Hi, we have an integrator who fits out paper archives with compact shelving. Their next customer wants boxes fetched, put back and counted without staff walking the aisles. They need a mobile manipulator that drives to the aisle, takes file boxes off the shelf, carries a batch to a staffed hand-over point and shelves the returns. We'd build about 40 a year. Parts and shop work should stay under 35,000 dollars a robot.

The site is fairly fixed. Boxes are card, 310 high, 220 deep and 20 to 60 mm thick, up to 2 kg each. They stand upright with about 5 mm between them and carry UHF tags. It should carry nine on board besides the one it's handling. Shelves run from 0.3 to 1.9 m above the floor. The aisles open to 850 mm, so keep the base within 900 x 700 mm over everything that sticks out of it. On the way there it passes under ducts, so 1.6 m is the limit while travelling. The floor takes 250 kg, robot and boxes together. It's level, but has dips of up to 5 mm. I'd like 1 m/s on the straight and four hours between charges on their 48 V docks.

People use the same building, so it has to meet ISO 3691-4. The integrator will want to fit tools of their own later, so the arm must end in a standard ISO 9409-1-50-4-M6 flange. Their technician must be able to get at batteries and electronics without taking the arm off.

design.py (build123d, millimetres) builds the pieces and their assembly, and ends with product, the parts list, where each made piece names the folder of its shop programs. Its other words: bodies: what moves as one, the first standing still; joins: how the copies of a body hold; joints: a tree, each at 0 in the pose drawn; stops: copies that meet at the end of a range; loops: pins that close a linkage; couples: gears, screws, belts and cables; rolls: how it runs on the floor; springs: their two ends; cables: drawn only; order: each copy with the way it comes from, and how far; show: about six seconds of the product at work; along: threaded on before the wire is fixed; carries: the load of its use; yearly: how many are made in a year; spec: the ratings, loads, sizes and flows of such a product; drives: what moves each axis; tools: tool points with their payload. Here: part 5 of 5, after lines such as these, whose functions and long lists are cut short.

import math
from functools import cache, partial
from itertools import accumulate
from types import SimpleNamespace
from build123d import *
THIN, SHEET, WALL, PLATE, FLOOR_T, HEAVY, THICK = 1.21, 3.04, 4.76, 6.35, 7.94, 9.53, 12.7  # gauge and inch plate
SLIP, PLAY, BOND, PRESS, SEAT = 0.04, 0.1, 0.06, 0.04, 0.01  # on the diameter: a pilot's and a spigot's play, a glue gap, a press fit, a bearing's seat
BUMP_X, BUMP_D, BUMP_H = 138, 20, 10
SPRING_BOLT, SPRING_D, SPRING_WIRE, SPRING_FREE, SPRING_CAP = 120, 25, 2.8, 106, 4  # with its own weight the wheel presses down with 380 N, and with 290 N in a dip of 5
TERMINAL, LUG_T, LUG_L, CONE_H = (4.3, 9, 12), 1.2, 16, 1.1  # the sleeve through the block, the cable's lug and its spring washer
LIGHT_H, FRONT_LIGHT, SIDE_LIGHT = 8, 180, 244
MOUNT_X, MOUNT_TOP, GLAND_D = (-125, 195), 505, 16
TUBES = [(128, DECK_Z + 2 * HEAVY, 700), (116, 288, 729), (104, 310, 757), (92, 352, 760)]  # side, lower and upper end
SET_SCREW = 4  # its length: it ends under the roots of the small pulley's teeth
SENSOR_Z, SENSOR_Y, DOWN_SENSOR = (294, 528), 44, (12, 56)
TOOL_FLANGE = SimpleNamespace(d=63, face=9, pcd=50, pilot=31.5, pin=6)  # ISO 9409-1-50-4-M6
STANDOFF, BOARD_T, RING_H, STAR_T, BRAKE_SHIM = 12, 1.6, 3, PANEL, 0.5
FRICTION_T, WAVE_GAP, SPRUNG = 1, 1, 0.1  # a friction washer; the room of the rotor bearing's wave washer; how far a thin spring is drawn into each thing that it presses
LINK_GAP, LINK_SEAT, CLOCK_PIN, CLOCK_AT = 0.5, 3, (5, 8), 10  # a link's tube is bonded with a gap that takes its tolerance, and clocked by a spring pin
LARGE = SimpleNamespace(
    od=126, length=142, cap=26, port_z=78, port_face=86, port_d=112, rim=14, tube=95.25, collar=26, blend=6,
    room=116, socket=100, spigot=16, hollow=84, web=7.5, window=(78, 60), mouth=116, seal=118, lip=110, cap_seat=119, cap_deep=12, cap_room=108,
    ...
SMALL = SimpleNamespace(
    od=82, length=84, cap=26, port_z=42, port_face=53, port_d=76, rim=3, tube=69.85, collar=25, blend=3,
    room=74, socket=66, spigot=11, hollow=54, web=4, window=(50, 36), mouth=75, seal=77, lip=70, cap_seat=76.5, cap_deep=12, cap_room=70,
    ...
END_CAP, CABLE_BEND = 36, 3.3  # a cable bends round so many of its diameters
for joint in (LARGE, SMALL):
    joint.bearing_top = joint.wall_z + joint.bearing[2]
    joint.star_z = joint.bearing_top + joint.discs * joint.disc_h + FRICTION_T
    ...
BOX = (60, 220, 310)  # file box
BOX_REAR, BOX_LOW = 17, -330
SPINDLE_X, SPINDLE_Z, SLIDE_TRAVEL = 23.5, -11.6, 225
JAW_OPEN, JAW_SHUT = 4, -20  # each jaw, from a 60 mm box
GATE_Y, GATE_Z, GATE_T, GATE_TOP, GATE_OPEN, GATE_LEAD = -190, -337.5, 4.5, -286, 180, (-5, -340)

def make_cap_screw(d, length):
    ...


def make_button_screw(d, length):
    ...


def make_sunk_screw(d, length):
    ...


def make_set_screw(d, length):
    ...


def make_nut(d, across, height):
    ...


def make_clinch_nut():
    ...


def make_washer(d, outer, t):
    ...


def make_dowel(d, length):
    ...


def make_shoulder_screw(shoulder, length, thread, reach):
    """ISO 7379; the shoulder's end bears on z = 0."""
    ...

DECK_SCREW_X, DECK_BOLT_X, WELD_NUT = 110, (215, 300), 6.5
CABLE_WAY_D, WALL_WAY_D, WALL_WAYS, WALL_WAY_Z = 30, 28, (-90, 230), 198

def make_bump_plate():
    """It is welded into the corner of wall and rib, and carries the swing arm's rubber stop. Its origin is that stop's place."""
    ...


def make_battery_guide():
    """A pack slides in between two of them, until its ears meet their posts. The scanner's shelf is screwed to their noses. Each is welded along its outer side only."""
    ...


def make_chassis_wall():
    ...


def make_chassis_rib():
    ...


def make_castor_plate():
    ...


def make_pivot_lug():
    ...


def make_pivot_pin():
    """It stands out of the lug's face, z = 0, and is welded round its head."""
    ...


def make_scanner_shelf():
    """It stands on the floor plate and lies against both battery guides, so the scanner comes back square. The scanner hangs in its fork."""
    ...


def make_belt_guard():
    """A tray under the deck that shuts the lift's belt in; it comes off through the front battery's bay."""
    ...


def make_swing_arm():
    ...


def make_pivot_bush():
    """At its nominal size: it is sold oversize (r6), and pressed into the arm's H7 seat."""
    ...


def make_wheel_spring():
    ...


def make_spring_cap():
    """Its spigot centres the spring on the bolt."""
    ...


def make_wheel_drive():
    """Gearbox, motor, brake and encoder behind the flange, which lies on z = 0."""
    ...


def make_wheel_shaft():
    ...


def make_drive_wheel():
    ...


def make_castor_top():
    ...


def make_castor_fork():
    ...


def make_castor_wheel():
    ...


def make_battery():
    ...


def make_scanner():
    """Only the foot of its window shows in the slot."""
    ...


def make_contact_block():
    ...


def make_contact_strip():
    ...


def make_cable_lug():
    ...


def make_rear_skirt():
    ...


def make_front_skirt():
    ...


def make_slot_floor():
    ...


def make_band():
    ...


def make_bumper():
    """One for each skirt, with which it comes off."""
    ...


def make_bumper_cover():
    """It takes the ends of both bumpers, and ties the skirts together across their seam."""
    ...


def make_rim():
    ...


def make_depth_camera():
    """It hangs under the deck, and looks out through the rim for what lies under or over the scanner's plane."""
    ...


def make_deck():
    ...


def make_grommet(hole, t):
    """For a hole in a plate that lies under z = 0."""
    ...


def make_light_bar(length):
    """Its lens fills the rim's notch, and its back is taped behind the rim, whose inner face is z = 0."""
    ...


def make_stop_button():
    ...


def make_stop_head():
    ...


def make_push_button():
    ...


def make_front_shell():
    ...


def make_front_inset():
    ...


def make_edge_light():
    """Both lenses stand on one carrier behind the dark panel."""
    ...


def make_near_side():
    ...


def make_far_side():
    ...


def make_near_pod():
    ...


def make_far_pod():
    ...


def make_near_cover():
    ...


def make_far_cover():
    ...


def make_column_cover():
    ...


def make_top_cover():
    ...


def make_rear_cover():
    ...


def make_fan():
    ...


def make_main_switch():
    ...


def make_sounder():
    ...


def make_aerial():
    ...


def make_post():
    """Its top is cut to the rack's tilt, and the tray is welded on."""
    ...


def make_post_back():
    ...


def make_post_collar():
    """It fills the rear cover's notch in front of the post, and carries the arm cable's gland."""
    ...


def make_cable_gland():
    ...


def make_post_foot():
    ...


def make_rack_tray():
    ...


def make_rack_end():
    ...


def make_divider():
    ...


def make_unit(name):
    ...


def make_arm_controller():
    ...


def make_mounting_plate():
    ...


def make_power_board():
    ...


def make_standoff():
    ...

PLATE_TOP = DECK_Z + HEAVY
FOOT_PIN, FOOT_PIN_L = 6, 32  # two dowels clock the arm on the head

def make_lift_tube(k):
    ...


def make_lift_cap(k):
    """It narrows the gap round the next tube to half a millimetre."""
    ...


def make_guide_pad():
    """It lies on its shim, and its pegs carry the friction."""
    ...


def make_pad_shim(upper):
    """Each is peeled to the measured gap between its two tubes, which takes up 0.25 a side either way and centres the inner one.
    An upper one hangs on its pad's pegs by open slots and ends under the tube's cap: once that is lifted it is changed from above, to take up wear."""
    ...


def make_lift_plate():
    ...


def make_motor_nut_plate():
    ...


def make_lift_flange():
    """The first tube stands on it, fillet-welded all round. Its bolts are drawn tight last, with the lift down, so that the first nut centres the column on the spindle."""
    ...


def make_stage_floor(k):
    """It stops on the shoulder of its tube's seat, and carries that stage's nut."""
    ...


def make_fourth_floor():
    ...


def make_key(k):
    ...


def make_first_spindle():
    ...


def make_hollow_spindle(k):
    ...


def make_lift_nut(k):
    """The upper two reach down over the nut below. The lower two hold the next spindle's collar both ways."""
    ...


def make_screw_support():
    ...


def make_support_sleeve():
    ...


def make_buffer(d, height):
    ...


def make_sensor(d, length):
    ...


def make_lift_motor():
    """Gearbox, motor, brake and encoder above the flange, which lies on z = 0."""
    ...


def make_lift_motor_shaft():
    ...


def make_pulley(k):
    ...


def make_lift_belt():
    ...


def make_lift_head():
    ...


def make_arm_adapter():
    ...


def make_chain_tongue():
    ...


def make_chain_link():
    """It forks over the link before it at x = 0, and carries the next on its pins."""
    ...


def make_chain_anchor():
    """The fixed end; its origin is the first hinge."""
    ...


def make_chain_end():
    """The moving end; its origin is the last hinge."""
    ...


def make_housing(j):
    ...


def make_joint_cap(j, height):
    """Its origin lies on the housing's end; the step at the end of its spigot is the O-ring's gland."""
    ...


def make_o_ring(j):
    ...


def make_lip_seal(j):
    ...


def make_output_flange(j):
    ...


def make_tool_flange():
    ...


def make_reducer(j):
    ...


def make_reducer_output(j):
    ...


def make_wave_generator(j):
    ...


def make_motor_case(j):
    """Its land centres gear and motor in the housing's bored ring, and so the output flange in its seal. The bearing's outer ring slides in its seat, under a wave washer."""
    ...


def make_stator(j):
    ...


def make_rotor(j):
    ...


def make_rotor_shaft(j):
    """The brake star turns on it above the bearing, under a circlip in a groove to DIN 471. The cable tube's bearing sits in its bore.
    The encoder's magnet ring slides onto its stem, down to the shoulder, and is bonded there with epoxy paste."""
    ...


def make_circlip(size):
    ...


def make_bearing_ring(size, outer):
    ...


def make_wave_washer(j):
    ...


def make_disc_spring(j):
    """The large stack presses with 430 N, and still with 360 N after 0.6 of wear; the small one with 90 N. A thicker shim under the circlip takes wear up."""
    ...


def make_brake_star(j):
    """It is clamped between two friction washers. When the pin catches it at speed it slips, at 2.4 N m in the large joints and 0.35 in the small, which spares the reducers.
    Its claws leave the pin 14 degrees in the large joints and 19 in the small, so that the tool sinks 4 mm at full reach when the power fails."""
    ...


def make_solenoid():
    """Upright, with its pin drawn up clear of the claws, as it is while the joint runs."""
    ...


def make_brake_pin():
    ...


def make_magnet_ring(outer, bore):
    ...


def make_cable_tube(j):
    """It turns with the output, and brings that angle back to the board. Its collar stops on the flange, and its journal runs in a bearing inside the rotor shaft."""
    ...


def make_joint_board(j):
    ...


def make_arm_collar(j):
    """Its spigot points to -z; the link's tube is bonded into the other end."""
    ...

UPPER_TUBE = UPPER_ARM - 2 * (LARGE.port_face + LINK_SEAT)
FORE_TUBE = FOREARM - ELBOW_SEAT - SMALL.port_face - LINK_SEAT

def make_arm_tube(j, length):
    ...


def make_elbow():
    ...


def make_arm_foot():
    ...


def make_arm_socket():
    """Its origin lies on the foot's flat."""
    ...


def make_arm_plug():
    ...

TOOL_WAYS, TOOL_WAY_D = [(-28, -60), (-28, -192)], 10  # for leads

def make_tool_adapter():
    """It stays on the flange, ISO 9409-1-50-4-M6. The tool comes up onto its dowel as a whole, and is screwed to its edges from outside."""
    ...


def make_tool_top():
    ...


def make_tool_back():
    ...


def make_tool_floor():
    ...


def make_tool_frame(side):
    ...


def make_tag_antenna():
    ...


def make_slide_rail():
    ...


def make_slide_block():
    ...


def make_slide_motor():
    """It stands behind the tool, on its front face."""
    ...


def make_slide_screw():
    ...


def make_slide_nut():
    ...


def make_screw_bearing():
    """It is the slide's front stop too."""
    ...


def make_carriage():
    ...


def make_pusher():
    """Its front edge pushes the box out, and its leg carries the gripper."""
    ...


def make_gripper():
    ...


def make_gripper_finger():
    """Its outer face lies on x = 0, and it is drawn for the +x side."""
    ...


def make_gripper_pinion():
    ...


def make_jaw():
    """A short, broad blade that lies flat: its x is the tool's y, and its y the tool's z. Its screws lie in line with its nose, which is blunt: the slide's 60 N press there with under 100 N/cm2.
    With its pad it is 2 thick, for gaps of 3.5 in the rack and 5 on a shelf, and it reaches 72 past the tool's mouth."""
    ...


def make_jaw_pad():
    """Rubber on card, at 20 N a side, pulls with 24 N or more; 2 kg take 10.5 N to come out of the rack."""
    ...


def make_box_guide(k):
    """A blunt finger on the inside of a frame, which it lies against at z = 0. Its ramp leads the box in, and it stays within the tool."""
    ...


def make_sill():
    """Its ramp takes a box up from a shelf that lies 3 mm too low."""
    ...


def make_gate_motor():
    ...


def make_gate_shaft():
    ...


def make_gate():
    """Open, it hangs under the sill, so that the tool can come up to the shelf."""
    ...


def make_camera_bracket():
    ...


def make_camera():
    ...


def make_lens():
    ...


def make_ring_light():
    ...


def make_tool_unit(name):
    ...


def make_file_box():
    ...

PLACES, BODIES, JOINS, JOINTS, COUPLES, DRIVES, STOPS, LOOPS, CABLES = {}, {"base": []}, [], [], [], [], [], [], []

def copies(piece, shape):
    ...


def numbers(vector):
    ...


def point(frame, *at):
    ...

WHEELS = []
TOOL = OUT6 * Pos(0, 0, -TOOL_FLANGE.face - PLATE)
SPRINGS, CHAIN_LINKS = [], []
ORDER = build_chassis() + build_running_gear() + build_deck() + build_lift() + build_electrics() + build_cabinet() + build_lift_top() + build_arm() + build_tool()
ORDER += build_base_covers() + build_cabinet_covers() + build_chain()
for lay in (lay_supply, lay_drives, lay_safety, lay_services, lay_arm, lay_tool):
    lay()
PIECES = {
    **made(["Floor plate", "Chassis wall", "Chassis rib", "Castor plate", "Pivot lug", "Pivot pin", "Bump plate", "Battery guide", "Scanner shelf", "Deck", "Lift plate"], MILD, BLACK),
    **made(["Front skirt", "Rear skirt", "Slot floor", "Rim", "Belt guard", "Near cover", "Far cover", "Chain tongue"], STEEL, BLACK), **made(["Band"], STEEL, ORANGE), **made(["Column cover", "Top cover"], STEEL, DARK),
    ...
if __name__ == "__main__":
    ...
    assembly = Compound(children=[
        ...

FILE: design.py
        *copies("Chassis wall", make_chassis_wall()),  # Chassis wall
        *copies("Chassis rib", make_chassis_rib()),  # Chassis rib
        *copies("Weld nut", make_nut(8, 14, WELD_NUT)),  # Weld nut
        *copies("Pivot lug", make_pivot_lug()),  # Pivot lug
        *copies("Pivot pin", make_pivot_pin()),  # Pivot pin
        *copies("Bump plate", make_bump_plate()),  # Bump plate
        *copies("Battery guide", make_battery_guide()),  # Battery guide
        *copies("Bump stop", make_buffer(BUMP_D, BUMP_H)),  # Bump stop
        *copies("Castor plate", make_castor_plate()),  # Castor plate
        *copies("Castor top", make_castor_top()),  # Castor top
        *copies("Castor fork", make_castor_fork()),  # Castor fork
        *copies("Castor wheel", make_castor_wheel()),  # Castor wheel
        *copies("Swing arm", make_swing_arm()),  # Swing arm
        *copies("Pivot bush", make_pivot_bush()),  # Pivot bush
        *copies("Wheel drive", make_wheel_drive()),  # Wheel drive
        *copies("Wheel shaft", make_wheel_shaft()),  # Wheel shaft
        *copies("Drive wheel", make_drive_wheel()),  # Drive wheel
        *copies("Wheel washer", make_washer(6.4, 24, 2)),  # Wheel washer
        *copies("Wheel spring", make_wheel_spring()),  # Wheel spring
        *copies("Stop washer", make_washer(6.4, 30, 3)),  # Stop washer
        *copies("Spring cap", make_spring_cap()),  # Spring cap
        *copies("Spring bolt", make_shoulder_screw(10, SPRING_BOLT, 8, 13)),  # Spring bolt
        *copies("Thin nut M8", make_nut(8, 13, 4)),  # Thin nut M8
        *copies("Wall grommet", make_grommet(WALL_WAY_D, WALL)),  # Wall grommet
        *copies("Deck", make_deck()),  # Deck
        *copies("Rim", make_rim()),  # Rim
        *copies("Deck grommet", make_grommet(CABLE_WAY_D, PLATE)),  # Deck grommet
        *copies("End light", make_light_bar(FRONT_LIGHT)),  # End light
        *copies("Side light", make_light_bar(SIDE_LIGHT)),  # Side light
        *copies("Depth camera", make_depth_camera()),  # Depth camera
        *copies("Stop button", make_stop_button()),  # Stop button
        *copies("Stop head", make_stop_head()),  # Stop head
        *copies("Panel nut M22", make_nut(22, 26, 5)),  # Panel nut M22
        *copies("Push button", make_push_button()),  # Push button
        *copies("Panel nut M19", make_nut(19, 22, 3)),  # Panel nut M19
        *copies("First tube", make_lift_tube(0)),  # First tube
        *copies("Second tube", make_lift_tube(1)),  # Second tube
        *copies("Third tube", make_lift_tube(2)),  # Third tube
        *copies("Fourth tube", make_lift_tube(3)),  # Fourth tube
        *copies("Second floor", make_stage_floor(1)),  # Second floor
        *copies("Third floor", make_stage_floor(2)),  # Third floor
        *copies("Fourth floor", make_fourth_floor()),  # Fourth floor
        *copies("First spindle", make_first_spindle()),  # First spindle
        *copies("Second spindle", make_hollow_spindle(1)),  # Second spindle
        *copies("Third spindle", make_hollow_spindle(2)),  # Third spindle
        *copies("First nut", make_lift_nut(0)),  # First nut
        *copies("Second nut", make_lift_nut(1)),  # Second nut
        *copies("Third nut", make_lift_nut(2)),  # Third nut
        *copies("Lower pad shim", make_pad_shim(False)),  # Lower pad shim
        *copies("Upper pad shim", make_pad_shim(True)),  # Upper pad shim
        *copies("Guide pad", make_guide_pad()),  # Guide pad
        *copies("Lift flange", make_lift_flange()),  # Lift flange
        *copies("End sensor", make_sensor(8, 24)),  # End sensor
        *copies("Down sensor", make_sensor(*DOWN_SENSOR)),  # Down sensor
        *copies("Buffer", make_buffer(16, TUBES[1][1] - PLATE_TOP)),  # Buffer
        *copies("Lift motor", make_lift_motor()),  # Lift motor
        *copies("Lift motor shaft", make_lift_motor_shaft()),  # Lift motor shaft
        *copies("Lift plate", make_lift_plate()),  # Lift plate
        *copies("Screw support", make_screw_support()),  # Screw support
        *copies("Support sleeve", make_support_sleeve()),  # Support sleeve
        *copies("Motor nut plate", make_motor_nut_plate()),  # Motor nut plate
        *copies("Lock nut", make_nut(15, 22, 8)),  # Lock nut
        *copies("Screw key", make_key(0)),  # Screw key
        *copies("Motor key", make_key(1)),  # Motor key
        *copies("Screw pulley", make_pulley(0)),  # Screw pulley
        *copies("Motor pulley", make_pulley(1)),  # Motor pulley
        *copies("Lift belt", make_lift_belt()),  # Lift belt
        *copies("Belt guard", make_belt_guard()),  # Belt guard
        *copies("Mounting plate", make_mounting_plate()),  # Mounting plate
        *copies("Computer", make_unit("Computer")),  # Computer
        *copies("Safety controller", make_unit("Safety controller")),  # Safety controller
        *copies("Router", make_unit("Router")),  # Router
        *copies("Gyro", make_unit("Gyro")),  # Gyro
        *copies("Servo drive", make_unit("Servo drive")),  # Servo drive
        *copies("Contactor", make_unit("Contactor")),  # Contactor
        *copies("Precharge relay", make_unit("Precharge relay")),  # Precharge relay
        *copies("Main fuse", make_unit("Main fuse")),  # Main fuse
        *copies("Ground bar", make_unit("Ground bar")),  # Ground bar
        *copies("Converter", make_unit("Converter")),  # Converter
        *copies("Standoff", make_standoff()),  # Standoff
        *copies("Power board", make_power_board()),  # Power board
        *copies("Arm controller", make_arm_controller()),  # Arm controller
        *copies("Post foot", make_post_foot()),  # Post foot
        *copies("Post", make_post()),  # Post
        *copies("Post back", make_post_back()),  # Post back
        *copies("Post collar", make_post_collar()),  # Post collar
        *copies("Cable gland", make_cable_gland()),  # Cable gland
        *copies("Panel nut M16", make_nut(GLAND_D, 19, 3)),  # Panel nut M16
        *copies("Near side", make_near_side()),  # Near side
        *copies("Clinch nut", make_clinch_nut()),  # Clinch nut
        *copies("Near pod", make_near_pod()),  # Near pod
        *copies("Aerial", make_aerial()),  # Aerial
        *copies("Panel nut M8", make_nut(8, 11, 3)),  # Panel nut M8
        *copies("Far side", make_far_side()),  # Far side
        *copies("Far pod", make_far_pod()),  # Far pod
        *copies("Rack tray", make_rack_tray()),  # Rack tray
        *copies("Rack end", make_rack_end()),  # Rack end
        *copies("Divider", make_divider()),  # Divider
        *copies("Lift collar", make_lift_cap(0)),  # Lift collar
        *copies("Second cap", make_lift_cap(1)),  # Second cap
        *copies("Third cap", make_lift_cap(2)),  # Third cap
        *copies("Lift head", make_lift_head()),  # Lift head
        *copies("Foot dowel", make_dowel(FOOT_PIN, FOOT_PIN_L)),  # Foot dowel
        *copies("Arm adapter", make_arm_adapter()),  # Arm adapter
        *copies("Chain tongue", make_chain_tongue()),  # Chain tongue
        *copies("Arm socket", make_arm_socket()),  # Arm socket
        *copies("Arm foot", make_arm_foot()),  # Arm foot
        *copies("Arm plug", make_arm_plug()),  # Arm plug
        *copies("Large reducer", make_reducer(LARGE)),  # Large reducer
        *copies("Large reducer output", make_reducer_output(LARGE)),  # Large reducer output
        *copies("Large wave generator", make_wave_generator(LARGE)),  # Large wave generator
        *copies("Large rotor shaft", make_rotor_shaft(LARGE)),  # Large rotor shaft
        *copies("Large motor case", make_motor_case(LARGE)),  # Large motor case
        *copies("Large stator", make_stator(LARGE)),  # Large stator
        *copies("Large rotor", make_rotor(LARGE)),  # Large rotor
        *copies("Large bearing inner", make_bearing_ring(LARGE.bearing, False)),  # Large bearing inner
        *copies("Large bearing outer", make_bearing_ring(LARGE.bearing, True)),  # Large bearing outer
        *copies("Large tube bearing inner", make_bearing_ring(LARGE.steady, False)),  # Large tube bearing inner
        *copies("Large tube bearing outer", make_bearing_ring(LARGE.steady, True)),  # Large tube bearing outer
        *copies("Large wave washer", make_wave_washer(LARGE)),  # Large wave washer
        *copies("Large disc spring", make_disc_spring(LARGE)),  # Large disc spring
        *copies("Large friction washer", make_washer(LARGE.bearing[0] + PLAY, LARGE.magnet, FRICTION_T)),  # Large friction washer
        *copies("Large brake star", make_brake_star(LARGE)),  # Large brake star
        *copies("Large brake shim", make_washer(LARGE.bearing[0], LARGE.shim, BRAKE_SHIM)),  # Large brake shim
        *copies("Large circlip", make_circlip(LARGE.clip)),  # Large circlip
        *copies("Large rotor magnet", make_magnet_ring(LARGE.magnet, LARGE.stem)),  # Large rotor magnet
        *copies("Solenoid", make_solenoid()),  # Solenoid
        *copies("Brake pin", make_brake_pin()),  # Brake pin
        *copies("Large joint board", make_joint_board(LARGE)),  # Large joint board
        *copies("Large housing", make_housing(LARGE)),  # Large housing
        *copies("Large lip seal", make_lip_seal(LARGE)),  # Large lip seal
        *copies("Large output flange", make_output_flange(LARGE)),  # Large output flange
        *copies("Large cable tube", make_cable_tube(LARGE)),  # Large cable tube
        *copies("Large output magnet", make_magnet_ring(LARGE.duct + 6, LARGE.duct)),  # Large output magnet
        *copies("Large O ring", make_o_ring(LARGE)),  # Large O ring
        *copies("Large cap", make_joint_cap(LARGE, LARGE.cap)),  # Large cap
        *copies("Small reducer", make_reducer(SMALL)),  # Small reducer
        *copies("Small reducer output", make_reducer_output(SMALL)),  # Small reducer output
        *copies("Small wave generator", make_wave_generator(SMALL)),  # Small wave generator
        *copies("Small rotor shaft", make_rotor_shaft(SMALL)),  # Small rotor shaft
        *copies("Small motor case", make_motor_case(SMALL)),  # Small motor case
        *copies("Small stator", make_stator(SMALL)),  # Small stator
        *copies("Small rotor", make_rotor(SMALL)),  # Small rotor
        *copies("Small bearing inner", make_bearing_ring(SMALL.bearing, False)),  # Small bearing inner
        *copies("Small bearing outer", make_bearing_ring(SMALL.bearing, True)),  # Small bearing outer
        *copies("Small tube bearing inner", make_bearing_ring(SMALL.steady, False)),  # Small tube bearing inner
        *copies("Small tube bearing outer", make_bearing_ring(SMALL.steady, True)),  # Small tube bearing outer
        *copies("Small wave washer", make_wave_washer(SMALL)),  # Small wave washer
        *copies("Small disc spring", make_disc_spring(SMALL)),  # Small disc spring
        *copies("Small friction washer", make_washer(SMALL.bearing[0] + PLAY, SMALL.magnet, FRICTION_T)),  # Small friction washer
        *copies("Small brake star", make_brake_star(SMALL)),  # Small brake star
        *copies("Small brake shim", make_washer(SMALL.bearing[0], SMALL.shim, BRAKE_SHIM)),  # Small brake shim
        *copies("Small circlip", make_circlip(SMALL.clip)),  # Small circlip
        *copies("Small rotor magnet", make_magnet_ring(SMALL.magnet, SMALL.stem)),  # Small rotor magnet
        *copies("Small joint board", make_joint_board(SMALL)),  # Small joint board
        *copies("Small housing", make_housing(SMALL)),  # Small housing
        *copies("Small lip seal", make_lip_seal(SMALL)),  # Small lip seal
        *copies("Small output flange", make_output_flange(SMALL)),  # Small output flange
        *copies("Small cable tube", make_cable_tube(SMALL)),  # Small cable tube
        *copies("Small output magnet", make_magnet_ring(SMALL.duct + 6, SMALL.duct)),  # Small output magnet
        *copies("Small O ring", make_o_ring(SMALL)),  # Small O ring
        *copies("Small cap", make_joint_cap(SMALL, SMALL.cap)),  # Small cap
        *copies("Small tool flange", make_tool_flange()),  # Small tool flange
        *copies("Small end cap", make_joint_cap(SMALL, END_CAP)),  # Small end cap
        *copies("Upper arm tube", make_arm_tube(LARGE, UPPER_TUBE)),  # Upper arm tube
        *copies("Large collar", make_arm_collar(LARGE)),  # Large collar
        *copies("Clock pin", make_washer(3, *CLOCK_PIN)),  # Clock pin
        *copies("Elbow", make_elbow()),  # Elbow
        *copies("Forearm tube", make_arm_tube(SMALL, FORE_TUBE)),  # Forearm tube
        *copies("Small collar", make_arm_collar(SMALL)),  # Small collar
        *copies("Tool top", make_tool_top()),  # Tool top
        *copies("Tool adapter", make_tool_adapter()),  # Tool adapter
        *copies("Tool dowel", make_dowel(TOOL_FLANGE.pin, 18)),  # Tool dowel
        *copies("Tool grommet", make_grommet(TOOL_WAY_D, PLATE)),  # Tool grommet
        *copies("Tool controller", make_tool_unit("Tool controller")),  # Tool controller
        *copies("Rangefinder", make_tool_unit("Rangefinder")),  # Rangefinder
        *copies("Slide driver", make_tool_unit("Slide driver")),  # Slide driver
        *copies("Camera bracket", make_camera_bracket()),  # Camera bracket
        *copies("Camera", make_camera()),  # Camera
        *copies("Lens", make_lens()),  # Lens
        *copies("Ring light", make_ring_light()),  # Ring light
        *copies("Screw bearing", make_screw_bearing()),  # Screw bearing
        *copies("Slide motor", make_slide_motor()),  # Slide motor
        *copies("Slide screw", make_slide_screw()),  # Slide screw
        *copies("Slide nut", make_slide_nut()),  # Slide nut
        *copies("Slide rail", make_slide_rail()),  # Slide rail
        *copies("Slide block", make_slide_block()),  # Slide block
        *copies("Tool back", make_tool_back()),  # Tool back
        *copies("Pusher", make_pusher()),  # Pusher
        *copies("Carriage", make_carriage()),  # Carriage
        *copies("Gripper", make_gripper()),  # Gripper
        *copies("Gripper pinion", make_gripper_pinion()),  # Gripper pinion
        *copies("Gripper finger", make_gripper_finger()),  # Gripper finger
        *copies("Jaw", make_jaw()),  # Jaw
        *copies("Jaw pad", make_jaw_pad()),  # Jaw pad
        *copies("Upper box guide", make_box_guide(0)),  # Upper box guide
        *copies("Lower box guide", make_box_guide(1)),  # Lower box guide
        *copies("File box", make_file_box()),  # File box
        *copies("Sill", make_sill()),  # Sill
        *copies("Gate motor", make_gate_motor()),  # Gate motor
        *copies("Gate shaft", make_gate_shaft()),  # Gate shaft
        *copies("Tool floor", make_tool_floor()),  # Tool floor
        *copies("Gate", make_gate()),  # Gate
        *copies("Gate pin", make_dowel(3, 20)),  # Gate pin
        *copies("Near frame", make_tool_frame(-1)),  # Near frame
        *copies("Far frame", make_tool_frame(1)),  # Far frame
        *copies("Tag antenna", make_tag_antenna()),  # Tag antenna
        *copies("Scanner shelf", make_scanner_shelf()),  # Scanner shelf
        *copies("Scanner", make_scanner()),  # Scanner
        *copies("Battery", make_battery()),  # Battery
        *copies("Contact block", make_contact_block()),  # Contact block
        *copies("Contact strip", make_contact_strip()),  # Contact strip
        *copies("Washer M4", make_washer(4.3, 9, 0.8)),  # Washer M4
        *copies("Terminal sleeve", make_washer(*TERMINAL)),  # Terminal sleeve
        *copies("Cable lug", make_cable_lug()),  # Cable lug
        *copies("Cone washer", make_washer(4.3, 9, CONE_H)),  # Cone washer
        *copies("Nut M4", make_nut(4, 7, 3.2)),  # Nut M4
        *copies("Band", make_band()),  # Band
        *copies("Front skirt", make_front_skirt()),  # Front skirt
        *copies("Slot floor", make_slot_floor()),  # Slot floor
        *copies("Bumper", make_bumper()),  # Bumper
        *copies("Bumper cover", make_bumper_cover()),  # Bumper cover
        *copies("Rear skirt", make_rear_skirt()),  # Rear skirt
        *copies("Rear cover", make_rear_cover()),  # Rear cover
        *copies("Main switch", make_main_switch()),  # Main switch
        *copies("Sounder", make_sounder()),  # Sounder
        *copies("Fan", make_fan()),  # Fan
        *copies("Column cover", make_column_cover()),  # Column cover
        *copies("Top cover", make_top_cover()),  # Top cover
        *copies("Front shell", make_front_shell()),  # Front shell
        *copies("Front inset", make_front_inset()),  # Front inset
        *copies("Edge light", make_edge_light()),  # Edge light
        *copies("Near cover", make_near_cover()),  # Near cover
        *copies("Far cover", make_far_cover()),  # Far cover
        *copies("Chain anchor", make_chain_anchor()),  # Chain anchor
        *copies("Chain link", make_chain_link()),  # Chain link
        *copies("Chain end", make_chain_end()),  # Chain end
        *copies("Button screw M3x6", make_button_screw(3, 6)),  # Button screw M3x6
        *copies("Button screw M3x8", make_button_screw(3, 8)),  # Button screw M3x8
        *copies("Button screw M3x16", make_button_screw(3, 16)),  # Button screw M3x16
        *copies("Button screw M4x6", make_button_screw(4, 6)),  # Button screw M4x6
        *copies("Button screw M4x8", make_button_screw(4, 8)),  # Button screw M4x8
        *copies("Button screw M4x10", make_button_screw(4, 10)),  # Button screw M4x10
        *copies("Button screw M4x30", make_button_screw(4, 30)),  # Button screw M4x30
        *copies("Button screw M5x10", make_button_screw(5, 10)),  # Button screw M5x10
        *copies("Button screw M8x12", make_button_screw(8, 12)),  # Button screw M8x12
        *copies("Cap screw M2.5x10", make_cap_screw(2.5, 10)),  # Cap screw M2.5x10
        *copies("Cap screw M3x6", make_cap_screw(3, 6)),  # Cap screw M3x6
        *copies("Cap screw M3x8", make_cap_screw(3, 8)),  # Cap screw M3x8
        *copies("Cap screw M3x10", make_cap_screw(3, 10)),  # Cap screw M3x10
        *copies("Cap screw M3x12", make_cap_screw(3, 12)),  # Cap screw M3x12
        *copies("Cap screw M3x20", make_cap_screw(3, 20)),  # Cap screw M3x20
        *copies("Cap screw M3x35", make_cap_screw(3, 35)),  # Cap screw M3x35
        *copies("Cap screw M4x6", make_cap_screw(4, 6)),  # Cap screw M4x6
        *copies("Cap screw M4x8", make_cap_screw(4, 8)),  # Cap screw M4x8
        *copies("Cap screw M4x14", make_cap_screw(4, 14)),  # Cap screw M4x14
        *copies("Cap screw M4x25", make_cap_screw(4, 25)),  # Cap screw M4x25
        *copies("Cap screw M5x8", make_cap_screw(5, 8)),  # Cap screw M5x8
        *copies("Cap screw M5x10", make_cap_screw(5, 10)),  # Cap screw M5x10
        *copies("Cap screw M5x12", make_cap_screw(5, 12)),  # Cap screw M5x12
        *copies("Cap screw M5x14", make_cap_screw(5, 14)),  # Cap screw M5x14
        *copies("Cap screw M5x16", make_cap_screw(5, 16)),  # Cap screw M5x16
        *copies("Cap screw M5x20", make_cap_screw(5, 20)),  # Cap screw M5x20
        *copies("Cap screw M5x25", make_cap_screw(5, 25)),  # Cap screw M5x25
        *copies("Cap screw M5x35", make_cap_screw(5, 35)),  # Cap screw M5x35
        *copies("Cap screw M6x12", make_cap_screw(6, 12)),  # Cap screw M6x12
        *copies("Cap screw M6x14", make_cap_screw(6, 14)),  # Cap screw M6x14
        *copies("Cap screw M6x16", make_cap_screw(6, 16)),  # Cap screw M6x16
        *copies("Cap screw M6x30", make_cap_screw(6, 30)),  # Cap screw M6x30
        *copies("Cap screw M8x18", make_cap_screw(8, 18)),  # Cap screw M8x18
        *copies("Cap screw M8x20", make_cap_screw(8, 20)),  # Cap screw M8x20
        *copies("Cap screw M8x30", make_cap_screw(8, 30)),  # Cap screw M8x30
        *copies("Cap screw M8x35", make_cap_screw(8, 35)),  # Cap screw M8x35
        *copies("Set screw M4x4", make_set_screw(4, SET_SCREW)),  # Set screw M4x4
        *copies("Sunk screw M3x6", make_sunk_screw(3, 6)),  # Sunk screw M3x6
        *copies("Sunk screw M3x8", make_sunk_screw(3, 8)),  # Sunk screw M3x8
        *copies("Sunk screw M3x10", make_sunk_screw(3, 10)),  # Sunk screw M3x10
        *copies("Sunk screw M3x12", make_sunk_screw(3, 12)),  # Sunk screw M3x12
        *copies("Sunk screw M4x10", make_sunk_screw(4, 10)),  # Sunk screw M4x10
        *copies("Sunk screw M4x12", make_sunk_screw(4, 12)),  # Sunk screw M4x12
        *copies("Sunk screw M4x14", make_sunk_screw(4, 14)),  # Sunk screw M4x14
        *copies("Sunk screw M4x16", make_sunk_screw(4, 16)),  # Sunk screw M4x16
        *copies("Sunk screw M4x20", make_sunk_screw(4, 20)),  # Sunk screw M4x20
        *copies("Sunk screw M4x25", make_sunk_screw(4, 25)),  # Sunk screw M4x25
        *copies("Sunk screw M6x12", make_sunk_screw(6, 12)),  # Sunk screw M6x12
        *copies("Sunk screw M6x25", make_sunk_screw(6, 25)),  # Sunk screw M6x25
        *copies("Sunk screw M8x20", make_sunk_screw(8, 20)),  # Sunk screw M8x20
    ])

product = {
    "name": "Archive robot",
    "yearly": 40,
    "pieces": PIECES,
    "bodies": BODIES,
    "joins": JOINS,
    "joints": JOINTS,
    "stops": STOPS,
    "loops": LOOPS,
    "couples": COUPLES,
    "springs": SPRINGS,
    "drives": DRIVES,
    "rolls": {"along": [-1, 0, 0], "wheels": WHEELS},
    "tools": [{"on": "Tool floor-1", "at": numbers(point(TOOL, 0, BOX_REAR - BOX[1] / 2, BOX_LOW + BOX[2] / 2)), "payload_kg": 2}],
    "carries": [{"on": ["Rack tray-1"], "newtons": 180}],
    "cables": CABLES,
    "order": ORDER,
    "show": [
        {"move": {"roll": 500}, "seconds": 1.5},
        {"move": {"lift": 100, "J1": -20, "J2": -30, "J3": 45, "J4": 15, "J5": -12, "J6": 20}, "seconds": 2},
        {"move": {"J5": 0, "gate": GATE_OPEN}, "seconds": 0.7},
        {"move": {"box slide": SLIDE_TRAVEL}, "seconds": 1},
        {"move": {"near jaw": JAW_OPEN}, "seconds": 0.4},
        {"move": {"near jaw": 0}, "seconds": 0.4},
        {"move": {"box slide": 0}, "seconds": 1},
        {"move": {"gate": 0, "lift": 0, "J1": 0, "J2": 0, "J3": 0, "J4": 0, "J6": 0}, "seconds": 2},
    ],
    "spec": {"grams": 205000, "volts": 48},
}
